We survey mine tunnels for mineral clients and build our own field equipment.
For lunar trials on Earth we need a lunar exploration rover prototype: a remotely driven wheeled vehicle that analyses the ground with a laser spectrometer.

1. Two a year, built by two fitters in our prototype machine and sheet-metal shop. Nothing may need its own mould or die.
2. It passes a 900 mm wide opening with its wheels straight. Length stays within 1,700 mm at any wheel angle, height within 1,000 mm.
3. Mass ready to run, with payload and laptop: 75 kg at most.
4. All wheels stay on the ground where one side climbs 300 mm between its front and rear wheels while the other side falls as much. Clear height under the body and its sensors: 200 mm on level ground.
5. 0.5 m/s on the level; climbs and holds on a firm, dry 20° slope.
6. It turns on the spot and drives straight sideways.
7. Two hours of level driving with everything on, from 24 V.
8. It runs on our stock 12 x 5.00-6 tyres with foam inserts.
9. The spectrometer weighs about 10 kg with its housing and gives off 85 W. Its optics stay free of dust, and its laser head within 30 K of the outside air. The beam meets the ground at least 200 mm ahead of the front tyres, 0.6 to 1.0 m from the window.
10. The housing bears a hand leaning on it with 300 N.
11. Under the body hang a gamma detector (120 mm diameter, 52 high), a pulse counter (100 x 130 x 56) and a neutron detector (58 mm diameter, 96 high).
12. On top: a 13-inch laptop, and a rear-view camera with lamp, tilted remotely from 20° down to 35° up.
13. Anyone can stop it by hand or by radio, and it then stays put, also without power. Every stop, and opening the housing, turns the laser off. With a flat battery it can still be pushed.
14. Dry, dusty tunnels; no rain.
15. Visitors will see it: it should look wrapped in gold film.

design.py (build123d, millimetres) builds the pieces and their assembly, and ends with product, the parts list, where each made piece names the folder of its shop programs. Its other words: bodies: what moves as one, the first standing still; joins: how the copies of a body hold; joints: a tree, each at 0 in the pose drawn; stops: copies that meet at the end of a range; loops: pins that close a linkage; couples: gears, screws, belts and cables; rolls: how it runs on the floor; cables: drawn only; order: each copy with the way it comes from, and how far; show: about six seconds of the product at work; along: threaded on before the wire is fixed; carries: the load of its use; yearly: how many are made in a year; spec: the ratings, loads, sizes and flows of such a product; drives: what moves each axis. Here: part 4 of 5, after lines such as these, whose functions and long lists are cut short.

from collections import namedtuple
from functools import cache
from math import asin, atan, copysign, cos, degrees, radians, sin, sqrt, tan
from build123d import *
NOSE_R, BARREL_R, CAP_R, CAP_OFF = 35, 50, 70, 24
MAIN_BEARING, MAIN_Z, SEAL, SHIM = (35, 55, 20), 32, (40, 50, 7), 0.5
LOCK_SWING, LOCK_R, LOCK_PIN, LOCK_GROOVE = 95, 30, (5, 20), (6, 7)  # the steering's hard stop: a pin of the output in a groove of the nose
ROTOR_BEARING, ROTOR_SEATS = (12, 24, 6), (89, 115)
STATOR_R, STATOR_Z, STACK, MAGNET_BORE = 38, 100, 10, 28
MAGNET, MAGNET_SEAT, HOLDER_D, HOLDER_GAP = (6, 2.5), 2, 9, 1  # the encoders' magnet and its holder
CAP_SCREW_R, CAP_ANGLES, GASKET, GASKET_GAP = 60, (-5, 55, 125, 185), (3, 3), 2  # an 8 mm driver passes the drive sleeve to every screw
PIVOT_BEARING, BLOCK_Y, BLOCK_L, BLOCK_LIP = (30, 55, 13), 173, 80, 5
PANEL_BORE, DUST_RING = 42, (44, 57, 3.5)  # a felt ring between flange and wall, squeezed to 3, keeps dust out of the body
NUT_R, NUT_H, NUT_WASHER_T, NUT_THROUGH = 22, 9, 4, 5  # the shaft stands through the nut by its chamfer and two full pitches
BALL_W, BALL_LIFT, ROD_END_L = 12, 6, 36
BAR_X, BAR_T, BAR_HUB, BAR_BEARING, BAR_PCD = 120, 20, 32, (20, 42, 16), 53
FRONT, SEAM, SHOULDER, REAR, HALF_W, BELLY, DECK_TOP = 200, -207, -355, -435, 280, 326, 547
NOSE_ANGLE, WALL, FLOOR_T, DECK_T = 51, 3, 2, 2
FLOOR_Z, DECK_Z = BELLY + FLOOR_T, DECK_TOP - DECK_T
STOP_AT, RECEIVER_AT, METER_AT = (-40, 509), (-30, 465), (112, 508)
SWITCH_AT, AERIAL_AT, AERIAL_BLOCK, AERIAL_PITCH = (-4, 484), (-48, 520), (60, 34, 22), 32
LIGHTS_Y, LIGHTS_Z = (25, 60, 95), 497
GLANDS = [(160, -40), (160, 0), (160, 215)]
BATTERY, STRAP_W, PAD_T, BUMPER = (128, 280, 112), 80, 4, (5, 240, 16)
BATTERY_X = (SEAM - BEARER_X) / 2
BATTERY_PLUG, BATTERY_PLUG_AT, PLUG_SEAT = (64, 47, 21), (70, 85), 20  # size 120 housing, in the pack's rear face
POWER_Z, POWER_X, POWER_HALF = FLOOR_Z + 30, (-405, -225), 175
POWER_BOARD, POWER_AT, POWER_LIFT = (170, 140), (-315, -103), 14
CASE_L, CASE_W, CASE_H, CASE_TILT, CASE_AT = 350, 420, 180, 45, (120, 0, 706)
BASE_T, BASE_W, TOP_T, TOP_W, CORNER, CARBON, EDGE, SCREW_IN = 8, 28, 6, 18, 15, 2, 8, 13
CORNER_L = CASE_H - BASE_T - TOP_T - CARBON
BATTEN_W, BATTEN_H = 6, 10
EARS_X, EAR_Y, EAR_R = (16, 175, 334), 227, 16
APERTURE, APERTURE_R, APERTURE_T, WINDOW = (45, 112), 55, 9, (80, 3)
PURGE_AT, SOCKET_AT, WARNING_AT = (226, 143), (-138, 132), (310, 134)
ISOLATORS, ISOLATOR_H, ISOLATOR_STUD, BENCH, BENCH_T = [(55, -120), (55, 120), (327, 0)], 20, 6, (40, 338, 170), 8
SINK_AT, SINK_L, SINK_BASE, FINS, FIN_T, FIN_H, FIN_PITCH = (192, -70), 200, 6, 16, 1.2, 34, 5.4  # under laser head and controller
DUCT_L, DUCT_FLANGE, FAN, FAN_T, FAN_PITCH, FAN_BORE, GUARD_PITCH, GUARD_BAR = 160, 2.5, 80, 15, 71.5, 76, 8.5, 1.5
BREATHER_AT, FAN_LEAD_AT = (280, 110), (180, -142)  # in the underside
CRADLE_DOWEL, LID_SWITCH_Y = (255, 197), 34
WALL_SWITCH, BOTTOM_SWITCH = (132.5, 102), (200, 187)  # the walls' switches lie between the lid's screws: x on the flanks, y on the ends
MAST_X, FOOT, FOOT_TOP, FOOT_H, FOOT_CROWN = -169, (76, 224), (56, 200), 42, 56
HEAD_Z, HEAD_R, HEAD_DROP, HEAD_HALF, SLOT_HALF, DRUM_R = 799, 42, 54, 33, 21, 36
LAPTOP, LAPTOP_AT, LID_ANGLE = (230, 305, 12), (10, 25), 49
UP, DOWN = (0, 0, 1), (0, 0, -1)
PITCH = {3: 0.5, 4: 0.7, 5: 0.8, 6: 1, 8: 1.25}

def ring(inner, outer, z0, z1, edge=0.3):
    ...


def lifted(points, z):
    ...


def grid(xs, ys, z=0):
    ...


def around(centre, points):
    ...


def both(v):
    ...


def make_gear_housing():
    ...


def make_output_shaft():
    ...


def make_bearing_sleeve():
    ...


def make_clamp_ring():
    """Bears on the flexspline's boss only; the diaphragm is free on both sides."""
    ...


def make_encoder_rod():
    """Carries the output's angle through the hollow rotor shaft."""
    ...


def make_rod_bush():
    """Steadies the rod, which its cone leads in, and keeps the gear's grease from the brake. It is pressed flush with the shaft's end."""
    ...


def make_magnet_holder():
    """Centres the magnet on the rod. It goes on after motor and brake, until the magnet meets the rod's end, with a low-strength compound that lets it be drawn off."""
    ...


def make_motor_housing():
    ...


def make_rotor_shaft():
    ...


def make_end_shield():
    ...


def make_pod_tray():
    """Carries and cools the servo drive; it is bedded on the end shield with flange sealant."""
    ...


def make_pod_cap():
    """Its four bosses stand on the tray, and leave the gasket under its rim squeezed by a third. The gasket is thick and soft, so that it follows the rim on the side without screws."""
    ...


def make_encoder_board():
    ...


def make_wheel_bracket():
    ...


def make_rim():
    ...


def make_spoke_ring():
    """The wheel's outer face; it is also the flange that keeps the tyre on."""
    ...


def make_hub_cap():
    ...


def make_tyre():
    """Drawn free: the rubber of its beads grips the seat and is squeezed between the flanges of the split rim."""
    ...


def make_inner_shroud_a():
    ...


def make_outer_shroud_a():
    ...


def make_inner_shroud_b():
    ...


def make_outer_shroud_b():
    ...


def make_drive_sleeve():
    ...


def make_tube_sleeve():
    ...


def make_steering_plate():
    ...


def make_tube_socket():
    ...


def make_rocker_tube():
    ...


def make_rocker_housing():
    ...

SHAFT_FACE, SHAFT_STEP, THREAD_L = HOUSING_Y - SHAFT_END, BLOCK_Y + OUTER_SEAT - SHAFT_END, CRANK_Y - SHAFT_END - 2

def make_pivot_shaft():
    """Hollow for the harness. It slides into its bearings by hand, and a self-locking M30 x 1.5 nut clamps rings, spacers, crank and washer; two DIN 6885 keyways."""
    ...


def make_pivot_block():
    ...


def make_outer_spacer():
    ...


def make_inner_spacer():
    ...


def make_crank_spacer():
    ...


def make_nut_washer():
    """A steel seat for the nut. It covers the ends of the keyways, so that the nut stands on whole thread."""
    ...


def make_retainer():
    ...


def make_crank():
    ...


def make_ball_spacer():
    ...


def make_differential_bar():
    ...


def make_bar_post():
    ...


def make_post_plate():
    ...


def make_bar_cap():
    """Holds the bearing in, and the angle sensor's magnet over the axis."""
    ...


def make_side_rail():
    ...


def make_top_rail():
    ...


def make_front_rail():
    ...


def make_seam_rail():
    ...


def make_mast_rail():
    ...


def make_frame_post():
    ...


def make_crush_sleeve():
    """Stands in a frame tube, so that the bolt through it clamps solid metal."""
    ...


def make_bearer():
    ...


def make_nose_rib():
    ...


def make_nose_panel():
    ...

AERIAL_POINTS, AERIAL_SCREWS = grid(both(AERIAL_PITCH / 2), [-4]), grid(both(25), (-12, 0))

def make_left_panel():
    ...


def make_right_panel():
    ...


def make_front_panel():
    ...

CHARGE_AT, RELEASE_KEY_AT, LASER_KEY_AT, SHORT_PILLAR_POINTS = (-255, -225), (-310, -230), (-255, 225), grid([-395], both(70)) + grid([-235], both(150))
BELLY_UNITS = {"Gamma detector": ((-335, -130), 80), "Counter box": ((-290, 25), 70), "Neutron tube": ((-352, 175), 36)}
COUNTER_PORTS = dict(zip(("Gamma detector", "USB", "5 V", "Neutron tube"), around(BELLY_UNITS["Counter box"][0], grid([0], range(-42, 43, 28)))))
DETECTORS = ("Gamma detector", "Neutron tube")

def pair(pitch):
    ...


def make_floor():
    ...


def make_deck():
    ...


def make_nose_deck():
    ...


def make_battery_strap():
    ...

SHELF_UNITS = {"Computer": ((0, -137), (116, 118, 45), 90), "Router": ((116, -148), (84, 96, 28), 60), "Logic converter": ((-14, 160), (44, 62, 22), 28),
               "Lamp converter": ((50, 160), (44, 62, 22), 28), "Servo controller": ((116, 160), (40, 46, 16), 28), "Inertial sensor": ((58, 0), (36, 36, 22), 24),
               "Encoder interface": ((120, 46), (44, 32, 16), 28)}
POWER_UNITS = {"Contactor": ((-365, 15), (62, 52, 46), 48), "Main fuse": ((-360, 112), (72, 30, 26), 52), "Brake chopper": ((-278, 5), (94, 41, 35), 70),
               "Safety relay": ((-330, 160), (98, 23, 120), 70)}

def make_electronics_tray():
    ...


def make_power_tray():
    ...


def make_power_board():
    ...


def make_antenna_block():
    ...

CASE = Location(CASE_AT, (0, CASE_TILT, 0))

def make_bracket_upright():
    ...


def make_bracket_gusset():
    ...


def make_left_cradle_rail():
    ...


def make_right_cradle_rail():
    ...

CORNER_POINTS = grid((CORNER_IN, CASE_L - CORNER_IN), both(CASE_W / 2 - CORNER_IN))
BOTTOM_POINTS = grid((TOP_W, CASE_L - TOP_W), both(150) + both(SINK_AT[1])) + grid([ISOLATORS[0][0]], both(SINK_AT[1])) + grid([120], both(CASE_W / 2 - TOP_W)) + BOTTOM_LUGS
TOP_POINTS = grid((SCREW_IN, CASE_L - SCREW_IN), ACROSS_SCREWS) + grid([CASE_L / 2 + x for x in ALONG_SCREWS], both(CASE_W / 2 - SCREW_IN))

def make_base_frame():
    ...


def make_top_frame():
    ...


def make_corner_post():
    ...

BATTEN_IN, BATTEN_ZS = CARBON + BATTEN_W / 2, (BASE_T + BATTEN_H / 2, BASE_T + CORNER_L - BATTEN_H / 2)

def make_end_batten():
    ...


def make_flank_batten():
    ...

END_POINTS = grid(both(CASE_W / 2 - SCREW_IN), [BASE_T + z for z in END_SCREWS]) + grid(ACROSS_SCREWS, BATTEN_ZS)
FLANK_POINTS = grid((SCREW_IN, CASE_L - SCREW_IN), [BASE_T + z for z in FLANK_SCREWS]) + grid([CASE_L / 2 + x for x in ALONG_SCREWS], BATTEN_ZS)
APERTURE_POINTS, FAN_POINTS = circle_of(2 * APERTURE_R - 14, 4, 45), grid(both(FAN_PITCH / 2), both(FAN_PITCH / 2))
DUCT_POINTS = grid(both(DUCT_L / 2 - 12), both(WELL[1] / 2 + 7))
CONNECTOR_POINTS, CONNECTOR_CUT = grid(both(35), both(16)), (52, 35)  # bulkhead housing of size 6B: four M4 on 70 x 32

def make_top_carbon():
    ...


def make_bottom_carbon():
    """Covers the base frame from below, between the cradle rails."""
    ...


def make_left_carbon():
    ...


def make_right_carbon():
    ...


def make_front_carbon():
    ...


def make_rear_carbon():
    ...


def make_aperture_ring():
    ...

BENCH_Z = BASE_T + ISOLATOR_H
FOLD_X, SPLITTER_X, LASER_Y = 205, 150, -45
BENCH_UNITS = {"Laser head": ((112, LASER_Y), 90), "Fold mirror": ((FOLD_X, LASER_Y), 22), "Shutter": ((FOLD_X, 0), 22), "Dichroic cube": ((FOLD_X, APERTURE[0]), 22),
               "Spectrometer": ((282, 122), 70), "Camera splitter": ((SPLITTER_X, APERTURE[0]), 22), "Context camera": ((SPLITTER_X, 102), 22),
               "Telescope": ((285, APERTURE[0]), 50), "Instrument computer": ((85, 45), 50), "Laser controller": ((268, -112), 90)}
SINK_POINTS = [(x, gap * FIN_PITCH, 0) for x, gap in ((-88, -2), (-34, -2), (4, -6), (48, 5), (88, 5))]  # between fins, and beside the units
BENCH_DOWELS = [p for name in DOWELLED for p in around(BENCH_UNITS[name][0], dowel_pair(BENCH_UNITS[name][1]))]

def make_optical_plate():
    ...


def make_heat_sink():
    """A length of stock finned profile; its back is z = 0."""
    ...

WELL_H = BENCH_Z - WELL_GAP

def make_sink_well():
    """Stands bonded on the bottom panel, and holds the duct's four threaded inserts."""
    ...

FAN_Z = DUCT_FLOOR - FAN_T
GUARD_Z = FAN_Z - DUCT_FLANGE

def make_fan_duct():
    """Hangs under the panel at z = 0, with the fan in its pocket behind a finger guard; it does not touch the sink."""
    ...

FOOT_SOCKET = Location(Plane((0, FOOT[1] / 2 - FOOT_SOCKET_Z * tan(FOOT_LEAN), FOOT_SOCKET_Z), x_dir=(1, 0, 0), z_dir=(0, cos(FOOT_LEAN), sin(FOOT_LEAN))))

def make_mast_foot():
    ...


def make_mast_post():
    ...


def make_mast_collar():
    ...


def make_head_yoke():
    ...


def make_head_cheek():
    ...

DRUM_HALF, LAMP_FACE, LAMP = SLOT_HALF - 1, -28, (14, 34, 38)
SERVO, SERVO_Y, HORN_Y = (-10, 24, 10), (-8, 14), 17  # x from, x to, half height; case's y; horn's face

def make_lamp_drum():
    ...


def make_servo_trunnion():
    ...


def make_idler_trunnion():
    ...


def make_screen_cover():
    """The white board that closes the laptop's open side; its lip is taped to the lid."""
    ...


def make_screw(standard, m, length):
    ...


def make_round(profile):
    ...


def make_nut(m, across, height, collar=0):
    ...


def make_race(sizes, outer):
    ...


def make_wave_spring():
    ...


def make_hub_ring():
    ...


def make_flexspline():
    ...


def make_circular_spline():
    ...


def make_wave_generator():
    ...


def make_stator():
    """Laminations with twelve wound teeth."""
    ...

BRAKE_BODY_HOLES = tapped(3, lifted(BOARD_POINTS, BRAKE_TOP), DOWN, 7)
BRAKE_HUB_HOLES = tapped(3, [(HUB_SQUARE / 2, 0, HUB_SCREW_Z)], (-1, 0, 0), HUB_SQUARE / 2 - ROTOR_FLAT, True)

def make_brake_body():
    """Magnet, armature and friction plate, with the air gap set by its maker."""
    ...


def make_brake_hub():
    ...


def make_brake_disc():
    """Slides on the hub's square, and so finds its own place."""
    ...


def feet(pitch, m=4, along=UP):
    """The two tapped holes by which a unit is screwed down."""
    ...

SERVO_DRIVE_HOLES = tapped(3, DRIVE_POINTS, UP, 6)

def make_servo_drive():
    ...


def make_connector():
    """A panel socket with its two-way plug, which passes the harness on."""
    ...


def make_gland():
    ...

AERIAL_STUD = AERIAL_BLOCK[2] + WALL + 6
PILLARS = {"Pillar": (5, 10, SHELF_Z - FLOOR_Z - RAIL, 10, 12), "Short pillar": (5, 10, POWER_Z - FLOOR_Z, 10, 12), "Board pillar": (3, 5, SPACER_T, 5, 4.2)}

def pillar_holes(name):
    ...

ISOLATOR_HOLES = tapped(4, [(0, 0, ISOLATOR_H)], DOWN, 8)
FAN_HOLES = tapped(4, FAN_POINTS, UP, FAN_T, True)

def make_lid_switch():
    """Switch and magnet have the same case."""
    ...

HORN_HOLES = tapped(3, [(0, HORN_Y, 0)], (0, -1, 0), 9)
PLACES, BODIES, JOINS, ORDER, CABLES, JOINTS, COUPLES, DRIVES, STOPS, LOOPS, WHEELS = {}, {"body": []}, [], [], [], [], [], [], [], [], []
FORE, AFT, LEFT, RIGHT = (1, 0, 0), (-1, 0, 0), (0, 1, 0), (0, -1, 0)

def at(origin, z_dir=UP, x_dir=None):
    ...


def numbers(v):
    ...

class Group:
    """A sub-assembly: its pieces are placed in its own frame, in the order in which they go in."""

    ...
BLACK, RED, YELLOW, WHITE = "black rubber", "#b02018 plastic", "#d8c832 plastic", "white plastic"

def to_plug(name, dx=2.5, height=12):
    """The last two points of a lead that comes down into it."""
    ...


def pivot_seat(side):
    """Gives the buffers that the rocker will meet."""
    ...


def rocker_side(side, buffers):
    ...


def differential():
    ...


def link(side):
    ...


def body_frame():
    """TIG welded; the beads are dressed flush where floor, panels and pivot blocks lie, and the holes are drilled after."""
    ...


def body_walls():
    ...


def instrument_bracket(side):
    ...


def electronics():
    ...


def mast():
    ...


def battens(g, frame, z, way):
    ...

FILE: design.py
def instrument():
    g = Group("instrument", CASE)
    battens(g, g.put("Base frame"), BATTEN_ZS[0], UP)
    g.put("Lid switch", at((*BOTTOM_SWITCH, BASE_T), DOWN, LEFT), glue="Base frame-1")
    g.several("Corner post", [at((x, y, BASE_T + CORNER_L * (end == DOWN)), end, way)  # turned so that their screw holes lie inboard
                              for (x, y, _), end, way in zip(CORNER_POINTS, (UP, DOWN, DOWN, UP), (FORE, FORE, AFT, AFT))])
    g.screws("Countersunk screw M5x20", CORNER_POINTS, UP)
    well = Group("well", CASE * Location((*SINK_AT, 0)))
    rim = well.put("Sink well")
    well.several("Insert M3", [at(p, DOWN) for p in DUCT_POINTS], DOWN, 10, press=rim)
    well.put("Well gasket", (0, 0, WELL_H), travel=10, glue=rim)
    bottom = Group("bottom face", CASE * Location((0, 0, -CARBON)))
    sheet = bottom.put("Bottom carbon")
    bottom.put("Lid magnet", at((BOTTOM_SWITCH[0], BOTTOM_SWITCH[1] - 10.5, CARBON), DOWN, LEFT), travel=10, glue=sheet)
    bottom.add(well, UP, 10)
    JOINS.append([rim, sheet, "glue"])
    bottom.panel_part("Breather", "Panel nut M16", (*BREATHER_AT, 0), DOWN, CARBON)
    bottom.put("Fan grommet", at((*FAN_LEAD_AT, 0), DOWN), DOWN, 10, press=sheet)
    g.add(bottom, DOWN, 40)
    g.screws("Black screw M3x8", lifted(BOTTOM_POINTS, -CARBON), UP)
    g.several("Isolator", lifted(ISOLATORS, BASE_T))
    bench = Group("optics", CASE * Location((0, 0, BENCH_Z)))
    bench.several("Dowel 5x16", BENCH_DOWELS, travel=20, press=bench.put("Optical plate"))
    for name, (centre, pitch) in BENCH_UNITS.items():
        bench.put(name, (*centre, BENCH_T), travel=15)
        bench.screws("Countersunk screw M4x14", around(centre, pair(pitch)), UP)
    bench.put("Heat sink", (*SINK_AT, 0), DOWN, 10)
    bench.screws("Button screw M4x14", lifted(around(SINK_AT, SINK_POINTS), BENCH_T), DOWN)
    g.add(bench, UP, 200)
    g.screws("Button screw M4x14", lifted(ISOLATORS, BENCH_Z + BENCH_T), DOWN)
    duct = Group("duct", bottom.frame * Location((*SINK_AT, 0)))
    duct.put("Fan duct")
    duct.put("Fan", (0, 0, FAN_Z))
    duct.screws("Button screw M4x10", lifted(FAN_POINTS, GUARD_Z), UP)
    g.add(duct, DOWN, 20)
    g.screws("Button screw M3x10", lifted(DUCT_POINTS, -DUCT_FLANGE), UP, Location((*SINK_AT, -CARBON)))
    top = Group("top frame", CASE)
    frame = top.put("Top frame", (0, 0, BASE_T + CORNER_L))
    battens(top, frame, BATTEN_ZS[1], DOWN)
    top.put("Lid switch", (TOP_W - 4.5, LID_SWITCH_Y, BASE_T + CORNER_L), DOWN, glue=frame)
    along, across, magnet_z = *WALL_SWITCH, BATTEN_ZS[1] - BATTEN_H / 2 - 5  # each wall's magnet lies under its batten
    for x in (TOP_W - 4.5, CASE_L - TOP_W + 4.5):
        top.put("Lid switch", (x, across, BASE_T + CORNER_L), DOWN, glue=frame)
    for y in both(CASE_W / 2 - TOP_W + 4.5):
        top.put("Lid switch", at((along, y, BASE_T + CORNER_L), UP, LEFT), DOWN, glue=frame)
    g.add(top, UP, 20)
    g.screws("Countersunk screw M5x16", lifted(CORNER_POINTS, CASE_H - CARBON), DOWN)

    front = Group("front face", CASE * at((CASE_L - CARBON, 0, 0), FORE))
    front.put("Front carbon")
    front.put("Lid magnet", Location((across, magnet_z, 0), (0, 0, 90)), DOWN, 10, glue="Front carbon-1")
    eye = Group("aperture", front.frame * Location((*APERTURE, CARBON)))
    eye.put("Window", (0, 0, 1), DOWN, glue=eye.put("Aperture ring"))
    front.add(eye, UP, 10)
    front.screws("Button screw M3x8", around(APERTURE, APERTURE_POINTS), UP)
    rear = Group("rear face", CASE * at((0, 0, 0), FORE))
    rear.put("Rear carbon")
    rear.put("Lid magnet", at((across, magnet_z, CARBON), DOWN, LEFT), travel=10, glue="Rear carbon-1")
    rear.put("Instrument connector", at((*SOCKET_AT, 0), DOWN, AFT), DOWN)
    rear.screws("Button screw M4x12", lifted(around(SOCKET_AT, CONNECTOR_POINTS), -4), UP)
    rear.several("Nut M4", lifted(around(SOCKET_AT, CONNECTOR_POINTS), CARBON), travel=12)
    flank = Group("right face", CASE * at((0, CARBON - CASE_W / 2, 0), RIGHT))
    flank.put("Right carbon")
    flank.put("Lid magnet", Location((along, magnet_z, 0), (0, 0, 90)), DOWN, 10, glue="Right carbon-1")
    flank.panel_part("Purge port", "Panel nut M16", (*PURGE_AT, CARBON), UP, CARBON)
    for face, x, way, inward in ((front, CASE_L, FORE, AFT), (rear, 0, AFT, FORE)):
        g.add(face, way, 20)
        g.screws("Button screw M3x8", [(x, y, z) for y, z, _ in END_POINTS], inward)
    g.add(flank, RIGHT, 30)
    left = Group("left face", CASE * at((0, CASE_W / 2, 0), RIGHT))
    left.put("Lid magnet", at((along, magnet_z, CARBON), DOWN, LEFT), travel=10, glue=left.put("Left carbon"))
    g.add(left, LEFT, 40)
    for side in both(1):
        g.screws("Button screw M3x8", [(x, side * CASE_W / 2, z) for x, z, _ in FLANK_POINTS], (0, -side, 0))
    lid = Group("lid", CASE * Location((0, 0, CASE_H - CARBON)))
    lid.put("Lid magnet", (TOP_W + 5.5, LID_SWITCH_Y, 0), DOWN, 10, glue=lid.put("Top carbon"))
    lid.panel_part("Emission lamp", "Thin nut M6", (*WARNING_AT, CARBON), UP, CARBON)
    g.add(lid, UP, 20)
    g.screws("Black screw M3x8", lifted(TOP_POINTS, CASE_H), DOWN)
    rover.add(g, g.way(UP), 30)
    ears = grid(EARS_X[1:], both(EAR_Y), BASE_T)
    rover.several("Washer M6", [CASE * Location(p) for p in ears], g.way(UP), 10)
    rover.screws("Cap screw M6x16", lifted(ears, BASE_T + 1.6), DOWN, CASE)

    deck, (beam_y, beam_z) = BENCH_Z + BENCH_T, APERTURE
    g.cable(7, YELLOW, (10, *SOCKET_AT), (44, -138, 126), (120, -128, 80), (180, -120, deck + 24), (208, -120, deck + 22))  # 24 V and the enable line to the controller
    g.cable(6, YELLOW, (10, SOCKET_AT[0] + 14, SOCKET_AT[1]), (32, -108, 134), (36, 0, 130), (36, 100, 100), (52, 146, 72), (64, 126, deck + 18), (62, 95, deck + 15))  # network
    g.cable(6, BLACK, (208, -92, deck + 26), (190, -92, deck + 30), (176, -86, deck + 48), (164, -73, deck + 58))  # laser head
    g.cable(3, YELLOW, (SPLITTER_X - 29, beam_y, beam_z), (98, 52, beam_z), (84, 88, 108), (112, 140, 90), (184, 142, 66), (227, 136, deck + 24))  # fibre
    g.cable(4, BLACK, (227, 156, deck + 14), (150, 158, deck + 14), (104, 142, deck + 15), (92, 95, deck + 15))  # spectrometer
    g.cable(4, BLACK, (SPLITTER_X, 120, beam_z), (146, 146, 106), (104, 152, 76), (80, 130, deck + 20), (78, 95, deck + 15))  # camera
    for k, start in enumerate(([(232, -77, deck + 14), (234, -56, deck + 10)], [(280, -13, beam_z), (268, -34, 96), (246, -34, 62)])):  # controller; focus motor
        g.cable(4, BLACK, *start, (236 + 6 * k, 0, deck + 8), (232 + 6 * k, 58, deck + 8), (204 + 6 * k, 88 + 4 * k, deck + 8), (176, 126 + 6 * k, deck + 8), (124, 128 + 6 * k, deck + 8),
                (112 - 8 * k, 95, deck + 10))
    g.cable(2.5, BLACK, (FOLD_X + 16, 0, beam_z - 16), (234, -8, 88), (246, -52, 72), (250, -77, deck + 28))  # shutter
    (x, y), outlet = FAN_LEAD_AT, (SINK_AT[0] - FAN / 4, FAN_Z + 6 - CARBON)
    g.cable(2.5, RED, (outlet[0], SINK_AT[1] - FAN / 2, outlet[1]), (outlet[0] + 2, y + 14, outlet[1]), (x - 1, y + 2, -16), (x, y, -6), (x, y, 6), (x + 2, y, deck), (192, -139, deck + 12),
            (208, -138, deck + 14))  # fan
    g.cable(2.5, RED, (13, LID_SWITCH_Y - 14, 166), (15, -20, 158), (28, -90, 150), (32, -132, 146), (24, -148, 142), (10, -150, 142))  # lid switch, first contact: the arming relay's loop
    g.cable(2.5, BLACK, (13, LID_SWITCH_Y - 14, 169), (22, -40, 166), (46, -150, 158), (170, -160, 90), (208, -140, deck + 32))  # second contact: the controller's interlock
    for points in ([(13, 48, 167), (14, 68, 163), (13, 88, 167)],  # from the lid's switch to the rear wall's, and on to left, bottom, front and right: both contacts in series
                   [(13, 116, 167), (16, 150, 164), (32, 184, 163), (70, 195, 164), (118.5, 196, 167)],
                   [(146.5, 196, 167), (164, 195, 158), (170, 190, 90), (172, 187, 32), (186, 187, 12)],
                   [(214, 187, 12), (240, 187, 18), (290, 185, 60), (318, 180, 120), (330, 150, 158), (336, 116, 167)],
                   [(336, 88, 167), (335, 10, 164), (335, -70, 164), (334, -140, 164), (316, -182, 164), (270, -195, 164), (200, -196, 164), (146.5, -196, 167)]):
        g.cable(3, BLACK, *points)
    lamp = [(*WARNING_AT, CASE_H - 12), (311, 128, 158), (314, 90, 156), (316, 10, 160), (318, -44, 124), (318, -58, deck + 32), (316, -77, deck + 24)]
    for colour, aside in ((RED, -0.9), (BLACK, 0.9)):  # emission lamp
        g.cable(1.6, colour, *[(x + aside, y, z) for x, y, z in lamp])
    tail = [g.point((-103, SOCKET_AT[0] + y, SOCKET_AT[1])) for y in (-4, 4)]
    rover.cable(7, YELLOW, tail[0], (112, -140, 880), (74, -125, 840), (62, -100, 765), (96, -66, 690), (152, -42, 612), (*GLANDS[0], 572), (*GLANDS[0], 535), (128, -34, 517), (0, -12, 517),
                (-210, 0, 500), (-350, -26, 462), *to_plug("Instrument", 6))
    rover.cable(7, YELLOW, tail[1], (122, -118, 874), (108, -90, 826), (92, -60, 760), (104, -22, 684), (154, -3, 612), (*GLANDS[1], 572), (*GLANDS[1], 535), (148, -20, 502), (126, -62, 486), (122, -100, 485))


def wiring():
    plug_x, (plug_y, plug_z) = BATTERY_X - BATTERY[0] / 2 + PLUG_SEAT - BATTERY_PLUG[0], (BATTERY_PLUG_AT[0], FLOOR_Z + BATTERY_PLUG_AT[1])
    top = {name: POWER_Z + WALL + size[2] for name, (_, size, _) in POWER_UNITS.items()}
    rover.cable(9, RED, (plug_x, plug_y + 12, plug_z), (-270, 86, 416), (-312, 104, 428), (-336, 112, 412), (-338, 112, top["Main fuse"]))  # battery + to fuse
    rover.cable(9, RED, (-382, 112, top["Main fuse"]), (-380, 108, 424), (-340, 64, 476), (-240, -80, 506), (-130, -206, 500), (-44, -214, 486), (-10, -235, 484))  # fuse to main switch
    rover.cable(9, RED, (2, -235, 488), (-30, -220, 502), (-130, -220, 512), (-256, -150, 500), (-322, -92, 462), *to_plug("Supply", 0, 6))  # main switch to board
    rover.cable(9, RED, *to_plug("Contactor", 0, 6)[::-1], (-322, -46, 446), (-344, 4, 440), (-348, 15, top["Contactor"]))  # to the contactor, and back to the motor rail
    rover.cable(9, RED, (-382, 15, top["Contactor"]), (-380, -2, 444), (-346, -76, 456), *to_plug("Motor rail", 0, 6))
    rover.cable(9, BLACK, (plug_x, plug_y - 12, plug_z), (-266, 50, 418), (-284, -20, 436), (-296, -100, 444), *to_plug("Ground", 0, 6))
    rover.cable(4, RED, (-310, 5, top["Brake chopper"]), (-316, -4, 414), (-366, -70, 428), *to_plug("Chopper"))
    rover.cable(4, BLACK, (*CHARGE_AT, BELLY + 12), (-250, -220, 362), (-222, -186, 398), (-206, -136, 410), (BATTERY_X - BATTERY[0] / 2, -125, 410))
    rover.cable(3, RED, (CHARGE_AT[0] - 4, CHARGE_AT[1], BELLY + 12), (-262, -218, 380), (-296, -170, 476), (-336, -60, 466), *to_plug("Outside supply", 4))
    rover.cable(4, RED, (*RELEASE_KEY_AT, BELLY + 30), (-311, -226, 384), (-318, -180, 474), (-338, -96, 486), *to_plug("Release key", 6))
    rover.cable(3, YELLOW, (*LASER_KEY_AT, BELLY + 30), (-256, 218, 384), (-270, 130, 446), (-316, 0, 446), *to_plug("Laser key"))

    relay = top["Safety relay"]
    rover.cable(4, RED, (STOP_AT[0], HALF_W - 42, STOP_AT[1]), (-56, 218, 510), (-220, 186, 512), (-286, 162, 502), (-290, 160, relay))
    rover.cable(4, RED, (RECEIVER_AT[0], HALF_W, RECEIVER_AT[1]), (-34, 250, 467), (-80, 222, 490), (-220, 194, 506), (-298, 164, 504), (-304, 160, relay))
    rover.cable(4, YELLOW, (-324, 160, relay), (-324, 150, 502), (-312, 60, 486), *to_plug("Safety relay", 8))
    rover.cable(4, BLACK, (-346, 160, relay), (-348, 148, 500), (-360, 84, 450), (-365, 58, 396), (-365, 41, 390))  # coil and mirror contact
    buttons = REAR + 26
    rover.cable(2.5, BLACK, (buttons, LIGHTS_Y[2], LIGHTS_Z), (-394, 104, 500), (-372, 146, 502), (-368, 160, relay))  # reset
    rover.cable(4, BLACK, *[(buttons + 2, y, LIGHTS_Z) for y in (*LIGHTS_Y[::-1], LIGHTS_Y[0] - 14)], (-380, -14, 494), (-296, -24, 470), *to_plug("Buttons", 10))
    rover.cable(2.5, RED, (METER_AT[0], HALF_W - 20, METER_AT[1]), (96, 234, 510), (0, 206, 520), (-210, 110, 514), (-340, -24, 484), *to_plug("Voltmeter"))

    rover.cable(5, RED, *to_plug("Converters", 0)[::-1], (-340, 0, 490), (-200, 70, 504), (-60, 84, 492), (-26, 100, 483), (-22, 129, 482))
    rover.cable(4, RED, (-8, 129, 482), (0, 104, 482), (32, 104, 482), (40, 129, 482))  # 24 V on to the lamp converter
    for end in ([(-8, -40, 494), (-8, -78, 490)], [(40, 40, 500), (84, -30, 498), (84, -70, 486), (82, -100, 485)]):  # 12 V to computer and router
        rover.cable(4, RED, (-15, 129, 488), (-14, 90, 494), *end)
    rover.cable(4, RED, (60, 129, 482), (68, 104, 482), (96, 106, 480), (104, 137, 479))  # 5 V to the servo controller
    rover.cable(4, WHITE, (116, 137, 479), (114, 96, 484), (70, 30, 504), (28, -36, 502), (24, -78, 500))  # USB to the servo controller
    rover.cable(5, YELLOW, (48, -78, 486), (54, -44, 486), (76, -36, 486), (98, -56, 486), (102, -100, 485))  # network
    rover.cable(4, WHITE, (-36, -78, 490), (-42, -40, 492), (-100, -22, 490), (-214, -26, 476), *to_plug("Computer", 6))  # CAN, brake command, and the state of stop, laser and brake line
    rover.cable(3, WHITE, (46, -18, 482), (38, -44, 482), (36, -78, 482))  # inertial sensor
    rover.cable(2, WHITE, (BAR_X, 22, 458), (BAR_X, 44, 458), (BAR_X, 72, 460), (BAR_X, 81, 470), (BAR_X, 74, 479), (BAR_X, 62, 479))  # rocker angle to its interface
    rover.cable(4, WHITE, (98, 46, 479), (74, 42, 479), (36, 32, 480), (16, -4, 484), (12, -44, 490), (12, -78, 490))  # USB from the interface
    for x, z, _ in around(AERIAL_AT, AERIAL_POINTS):
        rover.cable(2.5, BLACK, (x, AERIAL_STUD - AERIAL_BLOCK[2] - HALF_W, z), (x + 2, -HALF_W + 26, z), (x + 40, -230, 520), (x / 2 + 120, -228, 496), (x / 2 + 130, -196, 488))
    for name in DETECTORS:  # supply and pulses
        start, end = (Vector(*p[:2], BELLY) for p in (BELLY_UNITS[name][0], COUNTER_PORTS[name]))
        rover.cable(5, BLACK, *[start + (end - start) * share + Vector(0, 0, rise) for share, rise in ((0, 0), (0.04, 12), (0.2, 21), (0.8, 21), (0.96, 12), (1, 0))])
    for port, lane, end in (("USB", -96, [(-110, -126, 490), (-58, -136, 490)]),  # counter to computer
                            ("5 V", 116, [(-80, 108, 500), (16, 92, 500), (46, 106, 490), (50, 129, 488)])):  # and to the lamp converter
        x, y, _ = COUNTER_PORTS[port]
        rover.cable(5, BLACK, (x, y, BELLY), (x + 10, y, 338), (x + 34, y + (lane - y) / 8, 348), (-228, lane - (lane - y) / 4, 350), (-209, lane, 378),
                    (-207, lane, 436), (-176, lane, 472), *end)
    x, y = GLANDS[2]
    rover.cable(3, YELLOW, (70, LAPTOP_AT[1] + LAPTOP[1] / 2, DECK_TOP + 6), (84, 190, DECK_TOP + 10), (128, 198, 590), (156, y - 4, 594), (x + 3.3, y, 574), (x + 3.3, y, 534), (170, 130, 520),
                (170, -20, 496), (146, -62, 486), (142, -100, 485))  # laptop to router
    socket = Group("socket", Location((MAST_X, 0, DECK_TOP)) * FOOT_SOCKET)
    for lane, gland, start in ((0, -2.4, (LAMP_FACE + LAMP[0], -17)), (14, 2.4, (2, -SERVO[2]))):  # camera's USB; servo and lamp
        rover.cable(4, WHITE, "lamp", (MAST_X + start[0], gland, HEAD_Z + start[1]), "body", (MAST_X, gland, HEAD_Z - 42), (MAST_X, gland, DECK_TOP + 22), (MAST_X + gland, 18, DECK_TOP + 6),
                    (MAST_X + gland, 70, DECK_TOP + 11), socket.point((gland, 0, -12)))
        rover.cable(4, WHITE, socket.point((gland, 0, 12)), socket.point((gland, 0, 28)), (-140, 180 + lane, DECK_TOP + 6), (-40, 204 + 2 * lane, DECK_TOP + 4), (50, 208 + lane, DECK_TOP + 5),
                    (100, 210 + lane / 2, DECK_TOP + 16), (138, y + gland, 584), (x, y + gland, 574), (x, y + gland, 534),
                    *([(162, 170, 512), (152, 108, 494), (132, 104, 481), (128, 137, 479)] if lane else [(156, 130, 522), (110, 40, 512), (16, -30, 510), (6, -78, 504)]))


rover = Group()
body_frame()
seats = {side: pivot_seat(side) for side in (1, -1)}
body_walls()
for side in (1, -1):
    instrument_bracket(side)
    rocker_side(side, seats[side])
differential()
for side in (1, -1):
    link(side)
electronics()
mast()
instrument()
wiring()


def threads(holes):
    return [{"male": False, "d": h.tap, "pitch": PITCH[h.tap], "from": numbers(h.at), "to": numbers(Vector(h.at) + Vector(h.along) * h.tap_depth)} for h in holes]


def stud(d, pitch, length, male=True):
    return [{"male": male, "d": d, "pitch": pitch, "from": [0, 0, 0], "to": [0, 0, -length if male else length]}]


def made(material, finish, *names, **more):
    return {name: {"folder": name.lower().replace(" ", "_"), "material": material, "finish": finish, **more} for name in names}


def bought(name, grams, finish, tapped_holes=(), **more):
    return {"bought": name, "grams": grams, "finish": finish, **({"threads": list(tapped_holes)} if tapped_holes else {}), **more}


GOLD, SILVER, DARK = "gold", "aluminium", "#17181b paint"
STANDARDS = {"Cap": "ISO4762", "Button": "ISO7380", "Black": "ISO7380", "Countersunk": "ISO10642", "Set": "ISO4026", "Tapping": "TAPPING"}
SCREW_FINISH = {"Black screw M3x8": "blackened steel", "Countersunk screw M3x8": GOLD}
MOTOR_KIT = "frameless BLDC motor 76x10, 24 V 150 W, 0.5 Nm, with Hall sensors"
GEAR_SET = "strain wave reducer set, size 20, 50:1, 25 Nm"
BRAKE = "spring-applied brake 48x14 with square hub, 24 V 7 W, 0.6 Nm"
PIECES = {
    **made("aluminium 6061-T6", SILVER, "Gear housing", "Bearing sleeve", "Clamp ring", "Steering plate", "Tube socket", "Pivot block", "Outer spacer", "Inner spacer",
           "Crank spacer", "Retainer", "Differential bar", "Post plate", "Bar cap", "Side rail", "Top rail", "Front rail", "Seam rail", "Mast rail", "Frame post", "Bearer", "Nose rib",
           "Crush sleeve", "Bracket upright", "Bracket gusset", "Left cradle rail", "Right cradle rail", "Base frame", "Top frame", "Corner post", "End batten",
           "Flank batten", "Mast collar"),
    **made("aluminium 6061-T6", GOLD, "Motor housing", "End shield", "Rocker tube", "Rocker housing"),
    **made("aluminium 6061-T6", DARK, "Rim", "Optical plate", "Aperture ring"),
    **made("aluminium 6061-T6", "polished aluminium", "Spoke ring", inside=DARK),
    **made("aluminium 7075-T6", SILVER, "Output shaft", "Crank", "Bar post"),
    **made("aluminium 5052-H32", GOLD, "Pod tray", "Left panel", "Right panel", "Front panel", "Nose panel", "Floor", "Deck", "Nose deck"),
    **made("aluminium 5052-H32", SILVER, "Wheel bracket", "Battery strap", "Electronics tray", "Power tray"),
    **made("aluminium 5052-H32", "#34363c paint", "Head cheek"),
    **made("aluminium 5052-H32", "white paint", "Screen cover"),
    **made("steel C45", "blackened steel", "Rotor shaft"),
    **made("steel C45", "zinc steel", "Pivot shaft", "Nut washer"),
    **made("stainless steel 304", "stainless steel", "Mast post", "Ball spacer"),
    **made("aluminium 6063-T6", SILVER, "Heat sink"),
    **made("PTFE", "white plastic", "Rod bush"),
    **made("brass C360", "brass", "Encoder rod", "Magnet holder", "Servo trunnion", "Idler trunnion"),
    **made("acetal (POM)", "white plastic", "Hub cap"),
    **made("acetal (POM)", "black plastic", "Antenna block"),
    **made("phenolic laminate", "#1f2023 plastic", "Top carbon", "Bottom carbon", "Left carbon", "Right carbon", "Front carbon", "Rear carbon"),
    **made("PA12", GOLD, "Pod cap", "Inner shroud A", "Outer shroud A", "Inner shroud B", "Outer shroud B", "Drive sleeve", "Tube sleeve"),
    **made("PA12", "#26272a plastic", "Mast foot", "Sink well", "Fan duct"),
    **made("PA12", "#85888f plastic", "Head yoke", "Lamp drum"),
    **made("FR4", "green", "Encoder board", "Power board"),
    # Screws in metal take medium threadlocker; those of the gear sets are class 12.9.
    **{name: {"bought": f"{STANDARDS[name.split()[0]]} {name.split()[-1]}", "finish": SCREW_FINISH.get(name, "zinc steel")} for name in PLACES if " screw " in name},
    "Dowel 5x16": {"bought": "ISO2338 5x16"},
    "Link rod": {"bought": "ROD M8x70"},
    "Thin nut M8": {"bought": "ISO4035 M8"},
    "Thin nut M6": {"bought": "ISO4035 M6"},
    "Nut M4": {"bought": "ISO4032 M4"},
    "Lock nut M6": {"bought": "ISO7040 M6"},
    "Washer M6": {"bought": "ISO7089 M6"},
    "Clinch nut M3": {"bought": "CLINCH M3"},
    "Clinch nut M4": {"bought": "CLINCH M4"},
    "Clinch nut M5": {"bought": "CLINCH M5"},
    "Insert M3": {"bought": "INSERT M3x6"},
    "Standoff M3": {"bought": f"STANDOFF M3x{POWER_LIFT}"},
    "Encoder magnet": bought("NdFeB magnet 6x2.5, diametrically magnetised", 0.5, "nickel"),
    "Cable gland": {"bought": "GLAND M16", "finish": "black plastic"},
    "Rotor bearing outer ring": {"bought": "BEARING 6901"},
    "Rotor bearing inner ring": {"bought": "BEARING 6901"},
    "Output bearing outer ring": bought("double-row angular ball bearing 35x55x20 2RS", 110, "steel"),
    "Output bearing inner ring": bought("double-row angular ball bearing 35x55x20 2RS", 50, "steel"),
    "Pivot bearing outer ring": bought("ball bearing 6006-2RS 30x55x13", 80, "steel"),
    "Pivot bearing inner ring": bought("ball bearing 6006-2RS 30x55x13", 40, "steel"),
    "Bar bearing outer ring": bought("double-row angular ball bearing 3004-2RS 20x42x16", 62, "steel"),
    "Bar bearing inner ring": bought("double-row angular ball bearing 3004-2RS 20x42x16", 28, "steel"),
    "Shaft seal": bought("radial shaft seal 40x50x7 NBR", 10, BLACK, material="rubber NBR"),
    "Outer shim": bought("precision shim ring 50x55x0.5, from a set", 1.6, "steel"),
    "Inner shim": bought("precision shim ring 35x41x0.5, from a set", 1.4, "steel"),
    "Lock pin": bought("hardened dowel pin ISO 8734 5x20", 3, "steel", material="bearing steel 100Cr6"),
    "Pod gasket": bought("self-adhesive soft closed-cell foam gasket ring 134x140x3, 20 kPa", 0.7, "#303030 foam", material="foam"),
    "Dust ring": bought("self-adhesive felt ring 44x57x3.5", 1, "#8a8a84 felt", material="felt"),
    "Wave spring": bought("nested wave spring washer 19x23.4x0.3, two turns, free height 2.4, 90 N", 0.8, "steel", material="spring steel", flexible=True),
    "Hub ring": {"bought": "ORING 54x3"},
    "Circular spline": bought(GEAR_SET, 105, "steel"),
    "Flexspline": bought(GEAR_SET, 50, "steel"),
    "Wave generator": bought(GEAR_SET, 95, "steel"),
    "Stator": bought(MOTOR_KIT, 230, "copper"),
    "Magnet ring": bought(MOTOR_KIT, 70, "blackened steel"),
    "Brake body": bought(BRAKE, 112, "blackened steel", threads(BRAKE_BODY_HOLES)),
    "Brake disc": bought(BRAKE, 9, "steel"),
    "Brake hub": bought(BRAKE, 9, "steel", threads(BRAKE_HUB_HOLES)),
    "Servo drive": bought("BLDC servo drive 24 V 8 A, 16 A peak, CAN, with safe torque off, terminals for the brake line, and a ready contact that a fault or a lost heartbeat opens",
                          35, "#20409a plastic", threads(SERVO_DRIVE_HOLES)),
    "Harness connector": bought("keyed IP67 panel socket with M20 thread, two 35 A poles and seven signal pins, with two-way plug", 45, "black plastic", stud(20, 1.5, 9)),
    "Panel nut M16": bought("panel nut M16x1.5", 3, "steel", stud(16, 1.5, 3, False)),
    "Panel nut M20": bought("panel nut M20x1.5", 4, "steel", stud(20, 1.5, 3, False)),
    "Panel nut M22": bought("panel nut M22x1.5", 4, "black plastic", stud(22, 1.5, 4, False)),
    "Tyre": bought("tyre 12x5.00-6, 305 across at most, with foam insert", 1600, "#232325 rubber", material="rubber NR"),
    "Waist tie": bought("cable tie 4.8 x 500", 3, "black plastic", material="PA6"),
    "Boot tie": bought("cable tie 4.8 x 400", 2, "black plastic", material="PA6"),
    "Sleeve tie": bought("cable tie 4.8 x 370", 2, "black plastic", material="PA6"),
    "Neck tie": bought("cable tie 4.8 x 300", 2, "black plastic", material="PA6"),
    "Tube tie": bought("cable tie 4.8 x 200", 1, "black plastic", material="PA6"),
    "Lead bush": bought("rubber grommet for a 7 mm hole", 0.2, BLACK, material="rubber EPDM"),
    "Stop pin": bought("hardened dowel pin ISO 8734 16x50", 79, "steel", material="bearing steel 100Cr6"),
    "Stop bush": bought("polyurethane bush 95 Shore A, 28x22, for a 16 mm pin", 11, "#c8661c rubber", material="TPU"),
    "Key": bought("parallel key DIN 6885 B 8x7, cut to 19.5", 8.5, "steel"),
    "Lock nut": bought("self-locking bearing nut GUK M30x1.5", 45, "steel", stud(30, 1.5, NUT_H, False)),
    "Large washer M8": bought("washer ISO 7093 8.4x24x2", 6, "steel"),
    "Rod end": bought("rod end ISO 12240-4 series K, M8 female", 38, "steel", [{"male": False, "d": 8, "pitch": 1.25, "from": [ROD_END_L, 0, 0], "to": [ROD_END_L - 16, 0, 0]}]),
    "Rod end ball": bought("rod end ISO 12240-4 series K, M8 female", 9, "steel"),
    **{name: bought(what, grams, finish, stud(PILLARS[name][0], PITCH[PILLARS[name][0]], PILLARS[name][3]) + threads(pillar_holes(name))) for name, what, grams, finish in (
        ("Pillar", "aluminium hexagon spacer M5x120, male and female", 28, SILVER), ("Short pillar", "aluminium hexagon spacer M5x30, male and female", 7, SILVER),
        ("Board pillar", "brass hexagon spacer M3x6, male and female", 1.1, "brass"))},
    "Battery": bought("lithium battery pack 24 V 700 Wh with BMS protection and thermistor, 100 A, 160 A for 10 s, with a sunk finger-proof socket and a fused charge lead", 4200, "#2a4f9a plastic"),
    "Battery plug": bought("keyed finger-proof battery plug, two poles, 120 A, for 16 mm2", 75, RED),
    "Battery bumper": bought("self-adhesive rubber strip 240x16x5", 22, BLACK, material="rubber EPDM"),
    "Foam pad": bought("self-adhesive foam pad 76x240x6", 12, "#303030 foam", material="foam"),
    "Computer": bought("fanless computer 12 V 25 W with CAN, six USB ports, network, and three isolated 24 V inputs and an output", 620, DARK, threads(feet(SHELF_UNITS["Computer"][2]))),
    "Router": bought("wireless router 12 V 6 W", 210, "#50555c paint", threads(feet(SHELF_UNITS["Router"][2]))),
    "Logic converter": bought("DC-DC converter 24 V to 12 V 60 W", 110, SILVER, threads(feet(SHELF_UNITS["Logic converter"][2]))),
    "Lamp converter": bought("DC-DC converter 24 V to 5 V 25 W", 100, SILVER, threads(feet(SHELF_UNITS["Lamp converter"][2]))),
    "Inertial sensor": bought("inertial sensor, USB, 5 V 0.5 W", 45, "#d8641c paint", threads(feet(SHELF_UNITS["Inertial sensor"][2]))),
    "Encoder interface": bought("USB encoder interface 5 V 0.5 W with PWM and quadrature inputs and a 5 V sensor supply", 25, DARK, threads(feet(SHELF_UNITS["Encoder interface"][2]))),
    "Servo controller": bought("USB servo controller 5 V 3 A, with a switched lamp output", 25, DARK, threads(feet(SHELF_UNITS["Servo controller"][2]))),
    "Contactor": bought("DC contactor 100 A with mirror contact and covered studs, suppressed coil 24 V 4 W", 190, "black plastic", threads(feet(POWER_UNITS["Contactor"][2]))),
    "Main fuse": bought("MIDI fuse 80 A in its covered holder", 55, "black plastic", threads(feet(POWER_UNITS["Main fuse"][2]))),
    "Brake chopper": bought("shunt regulator with its resistor, 24 V, cutting in at 30 V, 300 W for 10 s", 150, SILVER, threads(feet(POWER_UNITS["Brake chopper"][2]))),
    "Safety relay": bought("safety relay 24 V 2.5 W, two channels, monitored manual reset, three 6 A contacts, coded terminals", 190, YELLOW, threads(feet(POWER_UNITS["Safety relay"][2]))),
    "Laser key": bought("key switch 16 mm, 24 V 2 A, key free only when off", 30, "chrome", stud(16, 1.5, 30)),
    "Release key": bought("key switch 16 mm, changeover, 24 V 4 A, key free only in the run position", 30, "chrome", stud(16, 1.5, 30)),
    "Stop button": bought("emergency stop button 22 mm, 2 NC, 24 V 3 A", 45, "#d0281e plastic", stud(22, 1.5, 42)),
    "Main switch": bought("battery key switch 22 mm, 24 V 100 A", 70, "black plastic", stud(22, 1.5, 45)),
    "Stop receiver": bought("radio stop receiver 24 V 1 W with two safety contacts, in an ABS box", 110, "#c9c9c4 plastic", threads(feet(60))),
    "Voltmeter": bought("panel voltmeter 24 V, 42x22 cut-out", 18, "#2c3030 plastic", material="ABS"),
    "Blue light": bought("push button 16 mm, 24 V 3 A, with blue LED 15 mA", 14, "#5a64ff plastic", stud(16, 1.5, 26)),
    "Charge socket": bought("charge socket M16, 24 V 10 A, with cap", 20, "black plastic", stud(16, 1.5, 12)),
    "Antenna": bought("rod antenna 2.4 GHz, elbow with a long M6 bulkhead stud", 26, "black plastic", stud(6, 1, AERIAL_STUD)),
    "Gamma detector": bought("gamma scintillation detector 120x52 with pulse output, 5 V 2 W", 1400, SILVER, threads(feet(BELLY_UNITS["Gamma detector"][1]))),
    "Counter box": bought("two-channel pulse counter 5 V 4 W with USB and supply outputs for its detectors", 520, DARK, threads(feet(BELLY_UNITS["Counter box"][1]))),
    "Neutron tube": bought("neutron detector in its moderator 58x96 with pulse output, 5 V 1 W", 300, "#c8661c plastic", threads(feet(BELLY_UNITS["Neutron tube"][1]))),
    "Laptop": bought("13-inch laptop with its own battery", 1000, "#e6e8ec plastic"),
    "Lamp and camera": bought("camera with LED lamp 5 V 5 W", 30, "#eef2ff plastic"),
    "Mast socket": bought("flange socket with plug, 8 poles, 5 V 3 A", 20, "nickel"),
    "Tilt servo": bought("micro servo 5 V, 0.5 Nm", 16, "black plastic"),
    "Tilt servo horn": bought("micro servo 5 V, 0.5 Nm", 2, "black plastic", threads(HORN_HOLES)),
    "Isolator": bought("rubber isolator 16x20, M4 male and female", 9, BLACK, stud(4, 0.7, ISOLATOR_STUD) + threads(ISOLATOR_HOLES)),
    "Window": bought("fused silica window 80x3, coated", 33, "#0c0d12 glass", material="glass"),
    "Purge port": bought("purge gas port M16 with knurled cap", 30, "chrome", stud(16, 1.5, 10)),
    "Instrument connector": bought("heavy-duty connector size 6B: bulkhead housing with gasket, hood and gland, 24 V 16 A and network", 260, "#a9adb4 paint"),
    "Fan": bought("dust-proof fan 80x15, IP55, 24 V 2.5 W, 55 m3/h and 40 Pa, with plug", 60, "black plastic", threads(FAN_HOLES)),
    "Well gasket": bought("self-adhesive soft closed-cell foam strip 8x8, 670 long", 3, "#303030 foam", material="foam"),
    "Fan grommet": bought("sealing grommet for a 7 mm hole and a 2.5 mm lead", 0.3, BLACK, material="rubber EPDM"),
    "Breather": bought("membrane vent M16, which lets the purge gas out and no dust in", 5, "black plastic", stud(16, 1.5, 10)),
    "Emission lamp": bought("LED panel lamp 6 mm, 24 V 15 mA, with plug", 3, "chrome", stud(6, 1, 12)),
    "Lid magnet": bought("coded magnet in its case", 6, "black plastic"),
    "Lid switch": bought("coded magnetic interlock switch with two contacts, 24 V 0.5 A", 6, "black plastic"),
    **{name: bought(what, grams, finish, threads(feet(BENCH_UNITS[name][1]))) for name, what, grams, finish in (
        ("Laser head", "pulsed laser head 1064 nm, 24 V 40 W, cooled through its mount", 1000, "#b02018 paint"), ("Fold mirror", "laser mirror on a lockable two-axis mount", 100, DARK),
        ("Shutter", "safety beam shutter 24 V 2 W, closed without power, on its mount", 90, DARK), ("Dichroic cube", "dichroic mirror cube with beam dump, on its mount", 190, DARK),
        ("Camera splitter", "splitter cube with 1064 nm blocking filter, adjustable fibre coupler and camera port, on its mount", 130, DARK),
        ("Telescope", "telescope 66 mm with USB motor focus from 0.6 to 1 m, 5 V 3 W, on its mount", 640, DARK),
        ("Spectrometer", "USB fibre spectrometer 200-900 nm, 5 V 2 W", 480, "#2a4f9a paint"), ("Context camera", "USB camera 5 V 2 W, on its mount", 110, DARK),
        ("Instrument computer", "single-board computer in its case, 24 V 8 W, with network and four powered USB ports", 160, "#50555c paint"),
        ("Laser controller", "laser controller 24 V 60 W with enable and interlock inputs, shutter driver, emission sounder and 24 V outlets", 430, SILVER))},
}
PIECES["Pivot shaft"]["threads"] = [{"male": True, "d": 30, "pitch": 1.5, "from": [0, 0, 0], "to": [0, 0, THREAD_L]}]


def copies(name, piece):
    return [place * piece for place in PLACES[name]]


if __name__ == "__main__":
    assembly = Compound(children=[
        *copies("Gear housing", make_gear_housing()),  # Gear housing
        *copies("Bearing sleeve", make_bearing_sleeve()),  # Bearing sleeve
        *copies("Clamp ring", make_clamp_ring()),  # Clamp ring
        *copies("Steering plate", make_steering_plate()),  # Steering plate
        *copies("Tube socket", make_tube_socket()),  # Tube socket
        *copies("Pivot block", make_pivot_block()),  # Pivot block
        *copies("Outer spacer", make_outer_spacer()),  # Outer spacer
        *copies("Inner spacer", make_inner_spacer()),  # Inner spacer
        *copies("Crank spacer", make_crank_spacer()),  # Crank spacer
        *copies("Retainer", make_retainer()),  # Retainer
        *copies("Differential bar", make_differential_bar()),  # Differential bar
        *copies("Post plate", make_post_plate()),  # Post plate
        *copies("Bar cap", make_bar_cap()),  # Bar cap
        *copies("Side rail", make_side_rail()),  # Side rail
        *copies("Top rail", make_top_rail()),  # Top rail
        *copies("Front rail", make_front_rail()),  # Front rail
        *copies("Seam rail", make_seam_rail()),  # Seam rail
        *copies("Mast rail", make_mast_rail()),  # Mast rail
        *copies("Frame post", make_frame_post()),  # Frame post
        *copies("Bearer", make_bearer()),  # Bearer
        *copies("Nose rib", make_nose_rib()),  # Nose rib
        *copies("Crush sleeve", make_crush_sleeve()),  # Crush sleeve
        *copies("Bracket upright", make_bracket_upright()),  # Bracket upright
        *copies("Bracket gusset", make_bracket_gusset()),  # Bracket gusset
        *copies("Left cradle rail", make_left_cradle_rail()),  # Left cradle rail
        *copies("Right cradle rail", make_right_cradle_rail()),  # Right cradle rail
        *copies("Base frame", make_base_frame()),  # Base frame
        *copies("Top frame", make_top_frame()),  # Top frame
        *copies("Corner post", make_corner_post()),  # Corner post
        *copies("End batten", make_end_batten()),  # End batten
        *copies("Flank batten", make_flank_batten()),  # Flank batten
        *copies("Mast collar", make_mast_collar()),  # Mast collar
        *copies("Motor housing", make_motor_housing()),  # Motor housing
        *copies("End shield", make_end_shield()),  # End shield
        *copies("Rocker tube", make_rocker_tube()),  # Rocker tube
        *copies("Rocker housing", make_rocker_housing()),  # Rocker housing
        *copies("Rim", make_rim()),  # Rim
        *copies("Optical plate", make_optical_plate()),  # Optical plate
        *copies("Aperture ring", make_aperture_ring()),  # Aperture ring
        *copies("Spoke ring", make_spoke_ring()),  # Spoke ring
        *copies("Output shaft", make_output_shaft()),  # Output shaft
        *copies("Crank", make_crank()),  # Crank
        *copies("Bar post", make_bar_post()),  # Bar post
        *copies("Pod tray", make_pod_tray()),  # Pod tray

        *copies("Left panel", make_left_panel()),  # Left panel
        *copies("Right panel", make_right_panel()),  # Right panel
        *copies("Front panel", make_front_panel()),  # Front panel
        *copies("Nose panel", make_nose_panel()),  # Nose panel
        *copies("Floor", make_floor()),  # Floor
        *copies("Deck", make_deck()),  # Deck
        *copies("Nose deck", make_nose_deck()),  # Nose deck
        *copies("Wheel bracket", make_wheel_bracket()),  # Wheel bracket
        *copies("Battery strap", make_battery_strap()),  # Battery strap
        *copies("Electronics tray", make_electronics_tray()),  # Electronics tray
        *copies("Power tray", make_power_tray()),  # Power tray
        *copies("Head cheek", make_head_cheek()),  # Head cheek
        *copies("Screen cover", make_screen_cover()),  # Screen cover
        *copies("Rotor shaft", make_rotor_shaft()),  # Rotor shaft
        *copies("Pivot shaft", make_pivot_shaft()),  # Pivot shaft
        *copies("Nut washer", make_nut_washer()),  # Nut washer
        *copies("Heat sink", make_heat_sink()),  # Heat sink
        *copies("Mast post", make_mast_post()),  # Mast post
        *copies("Ball spacer", make_ball_spacer()),  # Ball spacer
        *copies("Encoder rod", make_encoder_rod()),  # Encoder rod
        *copies("Rod bush", make_rod_bush()),  # Rod bush
        *copies("Magnet holder", make_magnet_holder()),  # Magnet holder
        *copies("Servo trunnion", make_servo_trunnion()),  # Servo trunnion
        *copies("Idler trunnion", make_idler_trunnion()),  # Idler trunnion
        *copies("Hub cap", make_hub_cap()),  # Hub cap
        *copies("Antenna block", make_antenna_block()),  # Antenna block
        *copies("Top carbon", make_top_carbon()),  # Top carbon
        *copies("Bottom carbon", make_bottom_carbon()),  # Bottom carbon
        *copies("Left carbon", make_left_carbon()),  # Left carbon
        *copies("Right carbon", make_right_carbon()),  # Right carbon
        *copies("Front carbon", make_front_carbon()),  # Front carbon
        *copies("Rear carbon", make_rear_carbon()),  # Rear carbon
        *copies("Pod cap", make_pod_cap()),  # Pod cap
        *copies("Inner shroud A", make_inner_shroud_a()),  # Inner shroud A
        *copies("Outer shroud A", make_outer_shroud_a()),  # Outer shroud A
        *copies("Inner shroud B", make_inner_shroud_b()),  # Inner shroud B
        *copies("Outer shroud B", make_outer_shroud_b()),  # Outer shroud B
        *copies("Drive sleeve", make_drive_sleeve()),  # Drive sleeve
        *copies("Tube sleeve", make_tube_sleeve()),  # Tube sleeve
        *copies("Mast foot", make_mast_foot()),  # Mast foot
        *copies("Sink well", make_sink_well()),  # Sink well
        *copies("Fan duct", make_fan_duct()),  # Fan duct
        *copies("Head yoke", make_head_yoke()),  # Head yoke
        *copies("Lamp drum", make_lamp_drum()),  # Lamp drum
        *copies("Encoder board", make_encoder_board()),  # Encoder board
        *copies("Power board", make_power_board()),  # Power board
        *copies("Button screw M4x8", make_screw("ISO7380", 4, 8)),  # Button screw M4x8
        *copies("Button screw M3x6", make_screw("ISO7380", 3, 6)),  # Button screw M3x6
        *copies("Button screw M4x10", make_screw("ISO7380", 4, 10)),  # Button screw M4x10
        *copies("Countersunk screw M3x8", make_screw("ISO10642", 3, 8)),  # Countersunk screw M3x8
        *copies("Countersunk screw M5x16", make_screw("ISO10642", 5, 16)),  # Countersunk screw M5x16
        *copies("Countersunk screw M5x20", make_screw("ISO10642", 5, 20)),  # Countersunk screw M5x20
        *copies("Button screw M6x40", make_screw("ISO7380", 6, 40)),  # Button screw M6x40
        *copies("Countersunk screw M6x20", make_screw("ISO10642", 6, 20)),  # Countersunk screw M6x20
        *copies("Button screw M6x16", make_screw("ISO7380", 6, 16)),  # Button screw M6x16
        *copies("Cap screw M5x20", make_screw("ISO4762", 5, 20)),  # Cap screw M5x20
        *copies("Cap screw M6x20", make_screw("ISO4762", 6, 20)),  # Cap screw M6x20
        *copies("Cap screw M5x16", make_screw("ISO4762", 5, 16)),  # Cap screw M5x16
        *copies("Cap screw M3x16", make_screw("ISO4762", 3, 16)),  # Cap screw M3x16
        *copies("Cap screw M4x55", make_screw("ISO4762", 4, 55)),  # Cap screw M4x55
        *copies("Tapping screw 2.9x9.5", make_round([(0, -9.5), (0.3, -9.5), (1.45, -7.2), (1.45, 0), (2.75, 0), (2.75, 1.4), (1.8, 2.4), (0, 2.4)])),  # Tapping screw 2.9x9.5
        *copies("Cap screw M5x25", make_screw("ISO4762", 5, 25)),  # Cap screw M5x25
        *copies("Button screw M8x16", make_screw("ISO7380", 8, 16)),  # Button screw M8x16
        *copies("Button screw M4x12", make_screw("ISO7380", 4, 12)),  # Button screw M4x12
        *copies("Button screw M5x30", make_screw("ISO7380", 5, 30)),  # Button screw M5x30
        *copies("Button screw M4x6", make_screw("ISO7380", 4, 6)),  # Button screw M4x6
        *copies("Button screw M5x12", make_screw("ISO7380", 5, 12)),  # Button screw M5x12
        *copies("Button screw M3x25", make_screw("ISO7380", 3, 25)),  # Button screw M3x25
        *copies("Button screw M3x8", make_screw("ISO7380", 3, 8)),  # Button screw M3x8
        *copies("Cap screw M3x20", make_screw("ISO4762", 3, 20)),  # Cap screw M3x20
        *copies("Black screw M3x8", make_screw("ISO7380", 3, 8)),  # Black screw M3x8
        *copies("Cap screw M6x16", make_screw("ISO4762", 6, 16)),  # Cap screw M6x16
        *copies("Cap screw M6x65", make_screw("ISO4762", 6, 65)),  # Cap screw M6x65
        *copies("Button screw M3x5", make_screw("ISO7380", 3, 5)),  # Button screw M3x5
        *copies("Cap screw M8x35", make_screw("ISO4762", 8, 35)),  # Cap screw M8x35
        *copies("Button screw M4x14", make_screw("ISO7380", 4, 14)),  # Button screw M4x14
        *copies("Countersunk screw M4x14", make_screw("ISO10642", 4, 14)),  # Countersunk screw M4x14
        *copies("Button screw M3x10", make_screw("ISO7380", 3, 10)),  # Button screw M3x10
        *copies("Set screw M3x3", make_screw("ISO4026", 3, 3)),  # Set screw M3x3
        *copies("Dowel 5x16", make_round([(0, 0), (2.5, 0, 0.5), (2.5, 16, 0.5), (0, 16)])),  # Dowel 5x16
        *copies("Link rod", make_round([(0, -70), (4, -70, 0.6), (4, 0), (0, 0)])),  # Link rod
        *copies("Thin nut M8", make_nut(8, 13, 4)),  # Thin nut M8
        *copies("Thin nut M6", make_nut(6, 10, 3)),  # Thin nut M6
        *copies("Nut M4", make_nut(4, 7, 3.2)),  # Nut M4
        *copies("Lock nut M6", make_nut(6, 10, 5.2, 1.8)),  # Lock nut M6
        *copies("Washer M6", make_round([(3.2, 0), (6, 0), (6, 1.6), (3.2, 1.6)])),  # Washer M6
        *copies("Clinch nut M3", make_round([(1.5, -0.9), (2.1, -0.9), (2.1, 0), (3.15, 0), (3.15, 1.5), (1.5, 1.5)])),  # Clinch nut M3
        *copies("Clinch nut M4", make_round([(2, -0.9), (2.7, -0.9), (2.7, 0), (3.95, 0), (3.95, 2), (2, 2)])),  # Clinch nut M4
        *copies("Clinch nut M5", make_round([(2.5, -0.9), (3.2, -0.9), (3.2, 0), (4.35, 0), (4.35, 2), (2.5, 2)])),  # Clinch nut M5
        *copies("Insert M3", make_round(ring(1.5, 2, -6, 0, 0))),  # Insert M3
        *copies("Standoff M3", make_round(ring(1.5, 2.1, 0, POWER_LIFT, 0))),  # Standoff M3
        *copies("Encoder magnet", make_round([(0, 0), (MAGNET[0] / 2, 0, 0.15), (MAGNET[0] / 2, MAGNET[1], 0.15), (0, MAGNET[1])])),  # Encoder magnet
        *copies("Lid magnet", make_lid_switch()),  # Lid magnet
        *copies("Cable gland", make_gland()),  # Cable gland
        *copies("Rotor bearing outer ring", make_race(ROTOR_BEARING, True)),  # Rotor bearing outer ring
        *copies("Rotor bearing inner ring", make_race(ROTOR_BEARING, False)),  # Rotor bearing inner ring
        *copies("Output bearing outer ring", make_race(MAIN_BEARING, True)),  # Output bearing outer ring
        *copies("Output bearing inner ring", make_race(MAIN_BEARING, False)),  # Output bearing inner ring
        *copies("Pivot bearing outer ring", make_race(PIVOT_BEARING, True)),  # Pivot bearing outer ring
        *copies("Pivot bearing inner ring", make_race(PIVOT_BEARING, False)),  # Pivot bearing inner ring
        *copies("Bar bearing outer ring", make_race(BAR_BEARING, True)),  # Bar bearing outer ring
        *copies("Bar bearing inner ring", make_race(BAR_BEARING, False)),  # Bar bearing inner ring
        *copies("Shaft seal", make_round([(SEAL[0] / 2, 0), (SEAL[1] / 2, 0), (SEAL[1] / 2, SEAL[2], 0.5), (23.8, SEAL[2]), (23.8, 2), (21.6, 2), (21.6, 5.5), (SEAL[0] / 2, 5.5)])),  # Shaft seal
        *copies("Outer shim", make_round(ring(25, MAIN_BEARING[1] / 2 - 0.05, 0, SHIM, 0))),  # Outer shim
        *copies("Inner shim", make_round(ring(MAIN_BEARING[0] / 2 + 0.05, 20.5, 0, SHIM, 0))),  # Inner shim
        *copies("Lock pin", make_round([(0, 0), (LOCK_PIN[0] / 2, 0, 0.3), (LOCK_PIN[0] / 2, LOCK_PIN[1], 0.5), (0, LOCK_PIN[1])])),  # Lock pin
        *copies("Pod gasket", make_round(ring(CAP_R - GASKET[0], CAP_R, 0, GASKET[1], 0))),  # Pod gasket
        *copies("Dust ring", make_round(ring(DUST_RING[0] / 2, DUST_RING[1] / 2, 0, DUST_RING[2], 0))),  # Dust ring
        *copies("Wave spring", make_wave_spring()),  # Wave spring
        *copies("Hub ring", make_hub_ring()),  # Hub ring
        *copies("Circular spline", make_circular_spline()),  # Circular spline
        *copies("Flexspline", make_flexspline()),  # Flexspline
        *copies("Wave generator", make_wave_generator()),  # Wave generator
        *copies("Stator", make_stator()),  # Stator
        *copies("Magnet ring", make_round(ring(MAGNET_BORE / 2, 21.5, STATOR_Z - 1, STATOR_Z + STACK + 1))),  # Magnet ring
        *copies("Brake body", make_brake_body()),  # Brake body
        *copies("Brake disc", make_brake_disc()),  # Brake disc
        *copies("Brake hub", make_brake_hub()),  # Brake hub
        *copies("Servo drive", make_servo_drive()),  # Servo drive
        *copies("Harness connector", make_connector()),  # Harness connector
        *copies("Panel nut M16", make_nut(16, 19, 3)),  # Panel nut M16
        *copies("Panel nut M20", make_nut(20, 24, 3)),  # Panel nut M20
        *copies("Panel nut M22", make_nut(22, 26, 4)),  # Panel nut M22
        *copies("Tyre", make_tyre()),  # Tyre
